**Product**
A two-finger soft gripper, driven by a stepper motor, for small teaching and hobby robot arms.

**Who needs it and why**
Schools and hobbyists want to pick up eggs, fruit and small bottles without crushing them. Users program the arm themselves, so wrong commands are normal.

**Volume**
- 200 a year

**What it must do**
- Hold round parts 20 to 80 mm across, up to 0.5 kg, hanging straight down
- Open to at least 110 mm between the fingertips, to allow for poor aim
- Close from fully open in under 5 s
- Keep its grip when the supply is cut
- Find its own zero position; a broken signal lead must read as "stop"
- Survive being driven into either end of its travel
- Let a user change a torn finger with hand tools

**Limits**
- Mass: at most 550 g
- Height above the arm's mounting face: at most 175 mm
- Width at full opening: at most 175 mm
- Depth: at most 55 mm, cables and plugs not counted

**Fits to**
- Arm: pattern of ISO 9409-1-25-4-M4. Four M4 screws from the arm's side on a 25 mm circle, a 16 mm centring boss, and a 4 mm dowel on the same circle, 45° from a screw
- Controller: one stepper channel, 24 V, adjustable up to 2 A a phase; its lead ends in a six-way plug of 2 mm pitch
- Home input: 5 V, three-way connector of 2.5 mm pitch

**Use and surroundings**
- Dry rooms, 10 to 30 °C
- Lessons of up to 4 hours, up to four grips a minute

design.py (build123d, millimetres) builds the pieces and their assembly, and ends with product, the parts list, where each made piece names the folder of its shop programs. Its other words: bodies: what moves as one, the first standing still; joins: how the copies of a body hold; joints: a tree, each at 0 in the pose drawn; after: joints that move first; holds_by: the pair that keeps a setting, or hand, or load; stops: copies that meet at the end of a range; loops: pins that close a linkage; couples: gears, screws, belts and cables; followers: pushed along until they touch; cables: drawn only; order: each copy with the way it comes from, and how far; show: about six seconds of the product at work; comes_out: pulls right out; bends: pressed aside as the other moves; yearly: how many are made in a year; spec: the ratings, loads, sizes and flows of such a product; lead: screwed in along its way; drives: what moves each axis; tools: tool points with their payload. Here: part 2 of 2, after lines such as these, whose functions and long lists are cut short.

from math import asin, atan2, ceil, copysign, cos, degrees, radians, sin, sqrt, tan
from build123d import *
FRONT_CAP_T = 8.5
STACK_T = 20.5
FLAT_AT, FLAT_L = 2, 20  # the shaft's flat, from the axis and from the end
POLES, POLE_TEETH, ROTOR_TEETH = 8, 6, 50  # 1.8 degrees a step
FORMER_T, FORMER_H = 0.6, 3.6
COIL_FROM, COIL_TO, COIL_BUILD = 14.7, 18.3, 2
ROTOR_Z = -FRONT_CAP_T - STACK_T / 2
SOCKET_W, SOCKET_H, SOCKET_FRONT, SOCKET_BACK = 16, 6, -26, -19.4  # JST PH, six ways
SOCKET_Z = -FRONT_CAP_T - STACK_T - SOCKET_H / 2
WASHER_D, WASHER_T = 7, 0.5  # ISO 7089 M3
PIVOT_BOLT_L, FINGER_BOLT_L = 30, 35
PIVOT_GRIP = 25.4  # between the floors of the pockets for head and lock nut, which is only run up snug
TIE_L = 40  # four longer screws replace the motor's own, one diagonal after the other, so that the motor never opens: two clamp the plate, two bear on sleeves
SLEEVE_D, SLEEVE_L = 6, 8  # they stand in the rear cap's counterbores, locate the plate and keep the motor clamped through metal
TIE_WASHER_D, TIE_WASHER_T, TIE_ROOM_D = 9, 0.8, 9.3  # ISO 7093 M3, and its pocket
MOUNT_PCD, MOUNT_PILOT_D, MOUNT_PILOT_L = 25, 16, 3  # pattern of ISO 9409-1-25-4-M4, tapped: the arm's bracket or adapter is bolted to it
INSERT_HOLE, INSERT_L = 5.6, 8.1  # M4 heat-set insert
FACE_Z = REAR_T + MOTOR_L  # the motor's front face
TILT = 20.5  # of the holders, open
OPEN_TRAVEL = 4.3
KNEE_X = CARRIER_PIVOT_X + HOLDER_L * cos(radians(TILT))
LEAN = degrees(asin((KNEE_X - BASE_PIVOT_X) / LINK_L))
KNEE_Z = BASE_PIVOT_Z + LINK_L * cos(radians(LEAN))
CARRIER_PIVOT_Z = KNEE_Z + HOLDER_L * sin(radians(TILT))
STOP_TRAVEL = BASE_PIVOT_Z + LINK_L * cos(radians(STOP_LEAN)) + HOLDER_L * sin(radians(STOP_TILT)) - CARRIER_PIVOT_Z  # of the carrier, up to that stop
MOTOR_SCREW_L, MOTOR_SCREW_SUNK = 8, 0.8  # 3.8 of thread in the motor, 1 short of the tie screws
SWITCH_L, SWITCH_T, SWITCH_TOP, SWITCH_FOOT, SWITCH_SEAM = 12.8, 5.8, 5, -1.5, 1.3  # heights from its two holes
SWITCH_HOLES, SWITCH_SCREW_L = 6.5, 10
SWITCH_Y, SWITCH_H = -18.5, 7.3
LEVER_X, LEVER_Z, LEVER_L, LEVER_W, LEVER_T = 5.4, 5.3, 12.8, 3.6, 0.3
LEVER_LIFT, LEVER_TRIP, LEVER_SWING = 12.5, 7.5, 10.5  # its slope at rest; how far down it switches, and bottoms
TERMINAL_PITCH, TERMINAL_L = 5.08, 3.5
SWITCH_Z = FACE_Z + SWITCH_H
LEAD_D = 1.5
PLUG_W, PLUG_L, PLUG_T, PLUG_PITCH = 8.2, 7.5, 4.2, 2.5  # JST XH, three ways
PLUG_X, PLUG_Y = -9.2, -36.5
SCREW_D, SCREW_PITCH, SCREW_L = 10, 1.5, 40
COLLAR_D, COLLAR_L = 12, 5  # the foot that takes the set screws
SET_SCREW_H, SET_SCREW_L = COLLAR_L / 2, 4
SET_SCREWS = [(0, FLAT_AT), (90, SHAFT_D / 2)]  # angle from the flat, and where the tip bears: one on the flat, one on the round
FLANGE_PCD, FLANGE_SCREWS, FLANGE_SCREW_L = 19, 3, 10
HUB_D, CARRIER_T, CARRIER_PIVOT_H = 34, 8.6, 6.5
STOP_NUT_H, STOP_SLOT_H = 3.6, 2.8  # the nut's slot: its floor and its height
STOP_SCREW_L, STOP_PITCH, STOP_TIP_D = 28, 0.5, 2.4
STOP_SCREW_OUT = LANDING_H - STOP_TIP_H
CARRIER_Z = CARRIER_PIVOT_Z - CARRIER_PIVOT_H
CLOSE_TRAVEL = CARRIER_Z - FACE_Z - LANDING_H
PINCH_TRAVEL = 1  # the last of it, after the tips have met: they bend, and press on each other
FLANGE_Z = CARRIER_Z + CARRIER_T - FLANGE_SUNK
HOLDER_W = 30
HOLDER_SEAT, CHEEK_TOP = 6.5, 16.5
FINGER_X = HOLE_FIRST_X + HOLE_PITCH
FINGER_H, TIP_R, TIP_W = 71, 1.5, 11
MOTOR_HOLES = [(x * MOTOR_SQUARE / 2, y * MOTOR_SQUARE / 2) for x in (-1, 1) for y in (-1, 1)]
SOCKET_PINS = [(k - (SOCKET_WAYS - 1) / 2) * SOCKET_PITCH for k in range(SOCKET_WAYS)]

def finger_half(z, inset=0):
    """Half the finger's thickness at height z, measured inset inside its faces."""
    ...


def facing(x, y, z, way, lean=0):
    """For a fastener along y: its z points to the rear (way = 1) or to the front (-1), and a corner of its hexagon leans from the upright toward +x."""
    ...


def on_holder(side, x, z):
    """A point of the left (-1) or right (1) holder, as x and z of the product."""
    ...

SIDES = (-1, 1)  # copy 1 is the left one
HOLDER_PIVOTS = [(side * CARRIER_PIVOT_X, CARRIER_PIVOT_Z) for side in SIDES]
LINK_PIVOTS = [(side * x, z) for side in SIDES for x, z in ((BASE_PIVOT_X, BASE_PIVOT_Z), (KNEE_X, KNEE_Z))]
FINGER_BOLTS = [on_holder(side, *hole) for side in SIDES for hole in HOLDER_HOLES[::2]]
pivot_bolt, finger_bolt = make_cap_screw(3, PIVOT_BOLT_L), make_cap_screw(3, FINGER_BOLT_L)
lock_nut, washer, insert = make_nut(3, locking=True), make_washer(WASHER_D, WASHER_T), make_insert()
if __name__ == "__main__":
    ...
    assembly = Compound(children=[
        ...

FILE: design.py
        *[facing(x, PIVOT_GRIP / 2, z, 1) * pivot_bolt for x, z in LINK_PIVOTS],  # Link bolt
        *[facing(x, -PIVOT_GRIP / 2, z, -1, 90 + copysign(LEAN, x)) * lock_nut for x, z in LINK_PIVOTS],  # Link nut
        *[facing(x, HOLDER_W / 2, z, 1) * finger_bolt for x, z in FINGER_BOLTS],  # Finger bolt
        *[facing(x, -HOLDER_W / 2, z, -1) * washer for x, z in FINGER_BOLTS],  # Finger washer
        *[facing(x, -HOLDER_W / 2 - WASHER_T, z, -1) * lock_nut for x, z in FINGER_BOLTS],  # Finger nut
    ])


# ======== The product


def copies(name, *numbers):
    return [f"{name}-{n}" for n in numbers]


def thread(male, d, pitch, start, end):
    return {"male": male, "d": d, "pitch": pitch, "from": list(start), "to": list(end)}


def motor_part(material, finish, grams, **more):
    return {"bought": "NEMA 17 hybrid stepper motor 42 x 38, D shaft 5 x 23 with a flat of 20, 1.8 deg, 1.7 A, 0.4 N m, with JST PH socket", "material": material, "finish": finish, "grams": grams, **more}


def switch_part(material, finish, grams):
    return {"bought": "subminiature microswitch with lever, 13 x 6, changeover, 3 A 125 V", "material": material, "finish": finish, "grams": grams}


def printed(folder):
    return {"folder": folder, "material": "PETG", "finish": "#ff7d05 plastic"}


def hardware(name):
    return {"bought": name, "finish": "stainless steel"}


def hinge(name, on, moves, x, z):
    return {"name": name, "type": "hinge", "on": on, "moves": moves, "at": [x, 0, z], "axis": [0, 1, 0]}


def lead(colour, terminal, way, *hanging):
    """A switch lead: from its terminal over the base's edge, down past the motor, and into its way of the plug."""
    start = [terminal * TERMINAL_PITCH, SWITCH_Y - 0.6, SWITCH_Z + SWITCH_FOOT - TERMINAL_L / 2]
    end = [PLUG_X + way * PLUG_PITCH, PLUG_Y, PLUG_L]
    return {"d": LEAD_D, "finish": f"{colour} plastic", "through": [["frame", start, [0, -1, -0.2]], *[["frame", at, toward] for at, toward in hanging], ["frame", end, [-0.05, -0.1, -1]]]}


def coil_end(way, *poles):
    """An end of a phase's winding: from the coil on the first pole, behind the others, to the board at that way of the socket."""
    radius, board = (COIL_FROM + COIL_TO) / 2, FACE_Z + SOCKET_Z - SOCKET_H / 2
    behind = FACE_Z + ROTOR_Z - STACK_T / 2 - FORMER_T - COIL_BUILD
    pad = [SOCKET_PINS[way - 1], -radius, board]
    places = [[radius * cos(radians(a)), radius * sin(radians(a)), behind - (0.4 + 0.2 * way) * (k > 0)] for k, a in enumerate(poles)] + [pad]
    ways = [DOWN] + [[b - a for a, b in zip(before, after)] for before, after in zip(places, places[2:])] + [DOWN]
    return {"d": 0.3, "finish": "copper", "through": [["frame", at, toward] for at, toward in zip(places, ways)]}


def finger_steps(n):
    bolts = (2 * n - 1, 2 * n)
    up = [SIDES[n - 1] * sin(radians(TILT)), 0, cos(radians(TILT))]
    return [
        {"group": f"finger {n}", "steps": [
            {"put": copies("Finger holder", n)},
            {"put": copies("Finger", n), "from": up, "travel": 20},
            {"put": copies("Finger bolt", *bolts), "from": REAR, "travel": 40},
            {"put": copies("Finger washer", *bolts), "from": FRONT, "travel": 10},
            {"put": copies("Finger nut", *bolts), "from": FRONT, "travel": 10}]},
        {"put": [f"@finger {n}"], "from": up, "travel": 30},
        {"put": copies("Holder bolt", n), "from": REAR, "travel": 40},
        {"put": copies("Holder nut", n), "from": FRONT, "travel": 10},
        {"put": copies("Link", n), "from": [SIDES[n - 1] * cos(radians(LEAN)), 0, -sin(radians(LEAN))], "travel": 25},
        {"put": copies("Link bolt", *bolts), "from": REAR, "travel": 40},
        {"put": copies("Link nut", *bolts), "from": FRONT, "travel": 10},
    ]


UP, DOWN, FRONT, REAR = [0, 0, 1], [0, 0, -1], [0, -1, 0], [0, 1, 0]
TURN = 360 / SCREW_PITCH  # degrees of the motor for 1 mm of the carrier
MOTOR_ROTOR = ["Motor shaft-1", "Motor magnet-1", *copies("Motor rotor half", 1, 2), *copies("Motor spacer", 1, 2), *copies("Motor bearing inner ring", 1, 2)]
MOTOR_CASE = ["Motor front cap-1", "Motor rear cap-1", "Motor stator-1", "Motor front former-1", "Motor rear former-1", *copies("Motor coil", *range(1, POLES + 1)),
              "Motor socket board-1", "Motor socket-1", "Motor socket pins-1", "Motor wave washer-1", *copies("Motor bearing outer ring", 1, 2), *copies("Motor bearing balls", 1, 2)]
SWITCH = ["Switch cover-1", "Switch body-1", "Switch terminals-1", "Switch lever-1"]
# Closed fully, a soft finger presses with 3 N in a fingertip pinch, with 3.4 N on a round part of 20, with 5.3 N on one of 25, and with GRIP_N from 34 up.
PAYLOAD_KG, GRIP_N, THRUST_N = 0.5, 10, 50  # what it holds; the force of one finger; the pull on the nut that gives it
HOLDING_NM, RUNNING_NM = 0.4, 0.12  # the motor at its full 1.7 A; and half of what it holds at the 1 A that it is run on
SET_SCREW_WAYS = [[-sin(radians(angle)), cos(radians(angle)), 0] for angle, _ in SET_SCREWS]
STOP_MARKS = [0] + [STOP_SCREW_OUT - STOP_SCREW_L + z for z in (STOP_NUT_H + STOP_SLOT_H, STOP_NUT_H)] + [-STOP_SCREW_L]
# The stop screw clamps nothing: its steel nut takes the lever's 1 N, and the lug, in which it forms its way above and below the slot, only brakes it.
STOP_THREADS = [thread(True, 3, forms * STOP_PITCH, (0, 0, start), (0, 0, end)) for forms, start, end in zip((-1, 1, -1), STOP_MARKS, STOP_MARKS[1:])]
GRIP_X, GRIP_Z = on_holder(1, FINGER_X - finger_half(0.55 * FINGER_H), HOLDER_SEAT + 0.55 * FINGER_H)

product = {
    "name": "Two-finger fin-ray gripper with stepper and M10 screw",
    "yearly": 200,
    "pieces": {
        "Rear plate": printed("rear_plate"),
        "Base": printed("base"),
        "Carrier": printed("carrier"),
        "Link": printed("link"),
        "Finger holder": printed("holder"),
        "Finger": {"folder": "finger", "material": "TPU", "finish": "#0a55dc plastic"},
        "Lead screw": {"folder": "lead_screw", "material": "stainless steel 303", "finish": "stainless steel", "threads": [
            thread(False, 3, 0.5, (x * COLLAR_D / 2, y * COLLAR_D / 2, SET_SCREW_H), (x * FLAT_AT, y * FLAT_AT, SET_SCREW_H)) for x, y, _ in SET_SCREW_WAYS]},
        "Flanged nut": {"folder": "flanged_nut", "material": "free-cutting steel 11SMnPb30", "finish": "zinc steel"},
        "Motor front cap": motor_part("die-cast aluminium", "aluminium", 25, threads=[thread(False, 3, 0.5, (x, y, 0), (x, y, -FRONT_CAP_T)) for x, y in MOTOR_HOLES]),
        "Motor rear cap": motor_part("die-cast aluminium", "aluminium", 19),
        "Motor stator": motor_part("laminated steel", "black paint", 136),
        "Motor front former": motor_part("PA6-GF30", "white plastic", 1),
        "Motor rear former": motor_part("PA6-GF30", "white plastic", 1),
        "Motor coil": motor_part("enamelled copper wire", "copper", 2.6),
        "Motor socket board": motor_part("FR4", "green plastic", 0.3),
        "Motor socket": motor_part("PA6", "#e4e2d6 plastic", 0.4),
        "Motor socket pins": motor_part("brass", "tin", 0.04),
        "Motor shaft": motor_part("stainless steel 303", "ground steel", 9),
        "Motor rotor half": motor_part("laminated steel", "steel", 29),
        "Motor magnet": motor_part("neodymium", "nickel", 6.6),
        "Motor spacer": motor_part("PA6", "black plastic", 0.1),
        "Motor bearing inner ring": motor_part("bearing steel 100Cr6", "ground steel", 1.2),
        "Motor bearing outer ring": motor_part("bearing steel 100Cr6", "ground steel", 3),
        "Motor bearing balls": motor_part("bearing steel 100Cr6", "ground steel", 0.8),
        "Motor wave washer": motor_part("spring steel", "blackened steel", 0.1),
        "Switch cover": switch_part("PBT", "black plastic", 0.25),
        "Switch body": switch_part("PBT", "white plastic", 0.2),
        "Switch terminals": switch_part("brass", "silver-plated", 0.06),
        "Switch lever": switch_part("stainless steel 301", "stainless steel", 0.1),
        "Switch plug": {"bought": "JST XH plug, 3 ways, with crimp contacts, 3 A", "material": "PA6", "finish": "white plastic", "grams": 0.4},
        "Mount insert": {"bought": f"knurled brass heat-set insert M4 x {INSERT_L}, for a hole of {INSERT_HOLE}", "material": "brass", "finish": "brass", "grams": 1,
                         "threads": [thread(False, 4, 0.7, (0, 0, 0), (0, 0, -INSERT_L))]},
        "Tie sleeve": {"bought": f"aluminium round spacer M3 x {SLEEVE_L}, plain, outside {SLEEVE_D}", "material": "aluminium", "finish": "plain aluminium", "grams": 0.44},
        "Tie washer": {"bought": f"large or penny washer ISO7093 M3, {TIE_WASHER_D} x {TIE_WASHER_T}, zinc steel", "material": "steel", "finish": "zinc steel", "grams": 0.35},
        # The two tie screws on sleeves clamp metal only, and take 0.6 N m; the two that clamp the plate take 0.4 N m; the motor screws bear on PETG, and take 0.15 N m.
        # Tie, motor, set and switch screws go in with a threadlocker that PETG bears
        "Tie screw": hardware(f"ISO4762 M3x{TIE_L}"),
        "Motor screw": hardware(f"ISO4762 M3x{MOTOR_SCREW_L}"),
        "Set screw": {"bought": f"ISO4026 M3x{SET_SCREW_L}", "finish": "blackened steel"},
        "Switch screw": hardware(f"ISO4762 M2x{SWITCH_SCREW_L}"),
        "Switch nut": hardware("ISO4032 M2"),
        "Flange screw": hardware(f"ISO4762 M3x{FLANGE_SCREW_L}"),
        "Trapped nut": hardware("ISO10511 M3"),
        "Stop nut": hardware("ISO4032 M3"),
        "Stop screw": {**hardware(f"socket cap screw M3 x {STOP_SCREW_L}, threaded to the head"), "material": "stainless steel 304", "threads": STOP_THREADS},
        "Holder bolt": hardware(f"ISO4762 M3x{PIVOT_BOLT_L}"),
        "Link bolt": {"bought": f"ISO4762 M3x{PIVOT_BOLT_L} 10.9", "finish": "zinc steel"},  # class 10.9: the upper ones bear the open stop
        "Finger bolt": hardware(f"ISO4762 M3x{FINGER_BOLT_L}"),
        **{f"{name} nut": hardware("ISO10511 M3") for name in ("Holder", "Link", "Finger")},
        "Finger washer": hardware("ISO7089 M3"),
    },
    "bodies": {
        "frame": ["Base-1", "Rear plate-1", *MOTOR_CASE],
        "rotor": [*MOTOR_ROTOR, "Lead screw-1", *copies("Set screw", 1, 2)],
        "carrier": ["Carrier-1", "Flanged nut-1", *copies("Flange screw", 1, 2, 3), *copies("Trapped nut", 1, 2, 3), "Stop nut-1"],
        "stop screw": ["Stop screw-1"],
        **{f"{side} finger": [f"Finger holder-{n}", f"Finger-{n}", f"Holder bolt-{n}", f"Holder nut-{n}", *[c for name in ("bolt", "washer", "nut") for c in copies(f"Finger {name}", 2 * n - 1, 2 * n)]] for n, side in ((1, "left"), (2, "right"))},
        **{f"{side} link": [f"Link-{n}", *copies("Link bolt", 2 * n - 1, 2 * n), *copies("Link nut", 2 * n - 1, 2 * n)] for n, side in ((1, "left"), (2, "right"))},
        "switch lever": ["Switch lever-1"],
    },
    # The inserts are melted in, flush, and hold by their knurl.
    # The grip pulls the screw off the shaft: retaining compound on 230 mm2 of the bore holds over 1000 N at 5 MPa, against 300 N at a stall. The set screws carry the torque.
    "joins": [*[[insert, "Rear plate-1", "press"] for insert in copies("Mount insert", 1, 2, 3, 4)], ["Lead screw-1", "Motor shaft-1", "glue"]],
    "joints": [
        {"name": "motor", "type": "hinge", "on": "frame", "moves": "rotor", "at": [0, 0, FACE_Z], "axis": UP, "range": [-STOP_TRAVEL * TURN, CLOSE_TRAVEL * TURN]},
        # The carrier has no guide: it rides on the screw, and the links keep it from turning
        {"name": "carrier", "type": "slide", "on": "frame", "moves": "carrier", "at": [0, 0, CARRIER_PIVOT_Z], "axis": UP, "range": [-CLOSE_TRAVEL, STOP_TRAVEL]},
        hinge("left finger", "carrier", "left finger", *HOLDER_PIVOTS[0]),
        hinge("right finger", "carrier", "right finger", *HOLDER_PIVOTS[1]),
        hinge("left link", "frame", "left link", *LINK_PIVOTS[0]),
        hinge("right link", "frame", "right link", *LINK_PIVOTS[2]),
        {"name": "stop setting", "type": "screw", "on": "carrier", "moves": "stop screw", "at": [0, SWITCH_Y, CARRIER_Z], "axis": DOWN, "pitch": STOP_PITCH,
         "range": [mm * 360 / STOP_PITCH for mm in (-STOP_SCREW_OUT - CARRIER_T - 1, STOP_SCREW_L - STOP_SCREW_OUT - CARRIER_T)],
         "after": {"motor": -OPEN_TRAVEL * TURN}, "comes_out": True, "holds_by": ["Stop screw-1", "Carrier-1"]},
        {"name": "switch lever", "type": "hinge", "on": "frame", "moves": "switch lever", "at": [LEVER_X, SWITCH_Y, SWITCH_Z + LEVER_Z], "axis": FRONT, "range": [0, LEVER_SWING]},
    ],
    # In use the switch and the counted steps stop the motor short of these stops. A stall puts 400 N on each heel, 7 MPa.
    # With a part in the fingers and the count lost, the gripper opens against the heels and counts from there.
    "stops": [{"joint": "carrier", "at": -CLOSE_TRAVEL, "between": ["Carrier-1", "Base-1"]},
              *[{"joint": "carrier", "at": STOP_TRAVEL, "between": [f"Finger holder-{n}", f"Link-{n}"]} for n in (1, 2)]],
    "bends": [["Finger-1", "Finger-2"], ["Finger-2", "Finger-1"]],
    "loops": [{"between": [f"{side} finger", f"{side} link"], "at": [x * KNEE_X, 0, KNEE_Z], "axis": REAR} for x, side in zip(SIDES, ("left", "right"))],
    "couples": [{"follows": "carrier", "drive": "motor", "ratio": -1 / TURN, "between": ["Flanged nut-1", "Lead screw-1"]}],
    "followers": [{"joint": "switch lever", "between": ["Switch lever-1", "Stop screw-1"], "toward": -1}],
    # The grip takes 0.05 N m on the greased thread. There is no brake: its lead angle of 3 degrees locks itself.
    # There is no thrust bearing either: the grip pulls the rotor against its front bearing, away from the wave washer. That is more than the 10 N listed for such a motor running without end,
    # but the 625 (C 1100 N, C0 380 N) bears 95 N along its axis for good, and a stall of 300 N counts as 150 N against its C0.
    "drives": [{"joint": "motor", "by": ["Motor stator-1", "Motor shaft-1"], "rated": RUNNING_NM, "peak": HOLDING_NM, "speed": 1800}],
    "tools": [{"on": "Finger-2", "at": [GRIP_X, 0, GRIP_Z], "payload_kg": PAYLOAD_KG}],
    # Supply and signals come from the arm's controller, which is left out.
    #   24 V, 1 A, fused at 2 A: its 2 A chopper driver feeds the motor through the six-way socket (A+, A-, B+, B- on ways 1, 3, 4, 6). Its stop button cuts this rail; the screw keeps the grip.
    #     It is set to 1 A a phase and switched off at rest: the motor then stays under 55 C between its PETG plates, and the nut stalls at about 300 N at most.
    #   5 V, 5 mA: its home input reads the switch through the three-way plug: red is common, yellow opens and black closes at home. It reads yellow, so a broken lead stops the motor.
    #     It runs the last 2 mm to the switch at 1 mm/s, and with empty fingers then backs off until the tips are free.
    "cables": [
        coil_end(1, 180, 205, 230),
        coil_end(3, 262),
        coil_end(4, 308, 292),
        coil_end(6, 45, 15, -15, -45),
        lead("yellow", -1, 0, ([-5.2, -25.8, 45], [0, -0.15, -1]), ([-5, -27.3, 35], [-0.05, -0.15, -1]), ([-7.6, -31, 19], [-0.2, -0.4, -1])),
        lead("black", 0, -1, ([-0.9, -25.8, 45], [-0.1, -0.2, -1]), ([-2.2, -28.3, 35], [-0.15, -0.3, -1]), ([-7.3, -34, 19], [-0.5, -0.35, -1])),
        lead("#d8304a", 1, 1, ([2.5, -25.8, 45], [-0.2, -0.2, -1]), ([0.3, -28, 35], [-0.2, -0.25, -1]), ([-4, -33, 19], [-0.3, -0.35, -1])),
    ],
    "order": [
        {"put": ["Rear plate-1"]},
        {"put": copies("Mount insert", 1, 2, 3, 4), "from": DOWN, "travel": 10},
        {"put": MOTOR_CASE + MOTOR_ROTOR, "from": UP, "travel": 20},
        {"put": copies("Tie sleeve", 1, 2), "from": DOWN, "travel": 15},
        {"put": copies("Tie washer", 1, 2, 3, 4), "from": DOWN, "travel": 10},
        {"put": copies("Tie screw", 1, 2, 3, 4), "from": DOWN, "travel": 45},
        {"put": ["Lead screw-1"], "from": UP, "travel": 30},
        *[{"put": copies("Set screw", n), "from": way, "travel": 10} for n, way in enumerate(SET_SCREW_WAYS, 1)],
        {"group": "base", "steps": [
            {"put": ["Base-1"]},
            {"put": copies("Switch nut", 1, 2), "from": REAR, "travel": 8},
            {"put": SWITCH, "from": FRONT, "travel": 15},
            {"put": copies("Switch screw", 1, 2), "from": FRONT, "travel": 15}]},
        {"put": ["@base"], "from": UP, "travel": 50},
        {"put": copies("Motor screw", 1, 2, 3, 4), "from": UP, "travel": 20},
        {"group": "carrier", "steps": [
            {"put": ["Carrier-1"]},
            {"put": copies("Trapped nut", 1, 2, 3), "from": DOWN, "travel": 8},
            {"put": ["Flanged nut-1"], "from": UP, "travel": 15},
            {"put": copies("Flange screw", 1, 2, 3), "from": UP, "travel": 15},
            {"put": ["Stop nut-1"], "from": FRONT, "travel": 12},
            {"put": ["Stop screw-1"], "from": UP, "travel": 15}]},
        {"put": ["@carrier"], "from": UP, "travel": 16, "lead": SCREW_PITCH, "at": [0, 0, FLANGE_Z]},
        *finger_steps(1),
        *finger_steps(2),
        {"put": ["Switch plug-1"], "from": FRONT, "travel": 15},
    ],
    "show": [
        {"move": {"motor": -OPEN_TRAVEL * TURN}, "seconds": 0.6},  # open wide
        {"move": {"motor": 9 * TURN}, "seconds": 1.8},  # close to the size of an egg
        {"move": {"motor": (CLOSE_TRAVEL - PINCH_TRAVEL) * TURN}, "seconds": 1.2},  # until the tips meet
        {"move": {"motor": 0}, "seconds": 2.4},  # let go
    ],
    "spec": {
        "grams": 470, "volts": 24,
        "mates": [["Base-1", "NEMA 17"], ["Rear plate-1", f"PCD {MOUNT_PCD}"]],
        "work": [{"drive": "motor", "by": "motor", "out": "carrier", "travel": STOP_TRAVEL + CLOSE_TRAVEL, "newtons": THRUST_N, "rated": 1000 * RUNNING_NM}],
        "loads": [{"on": f"Finger-{n}", "newtons": GRIP_N, "way": [side, 0, 0], "at": [side * GRIP_X, 0, GRIP_Z]} for n, side in enumerate(SIDES, 1)],
    },
}
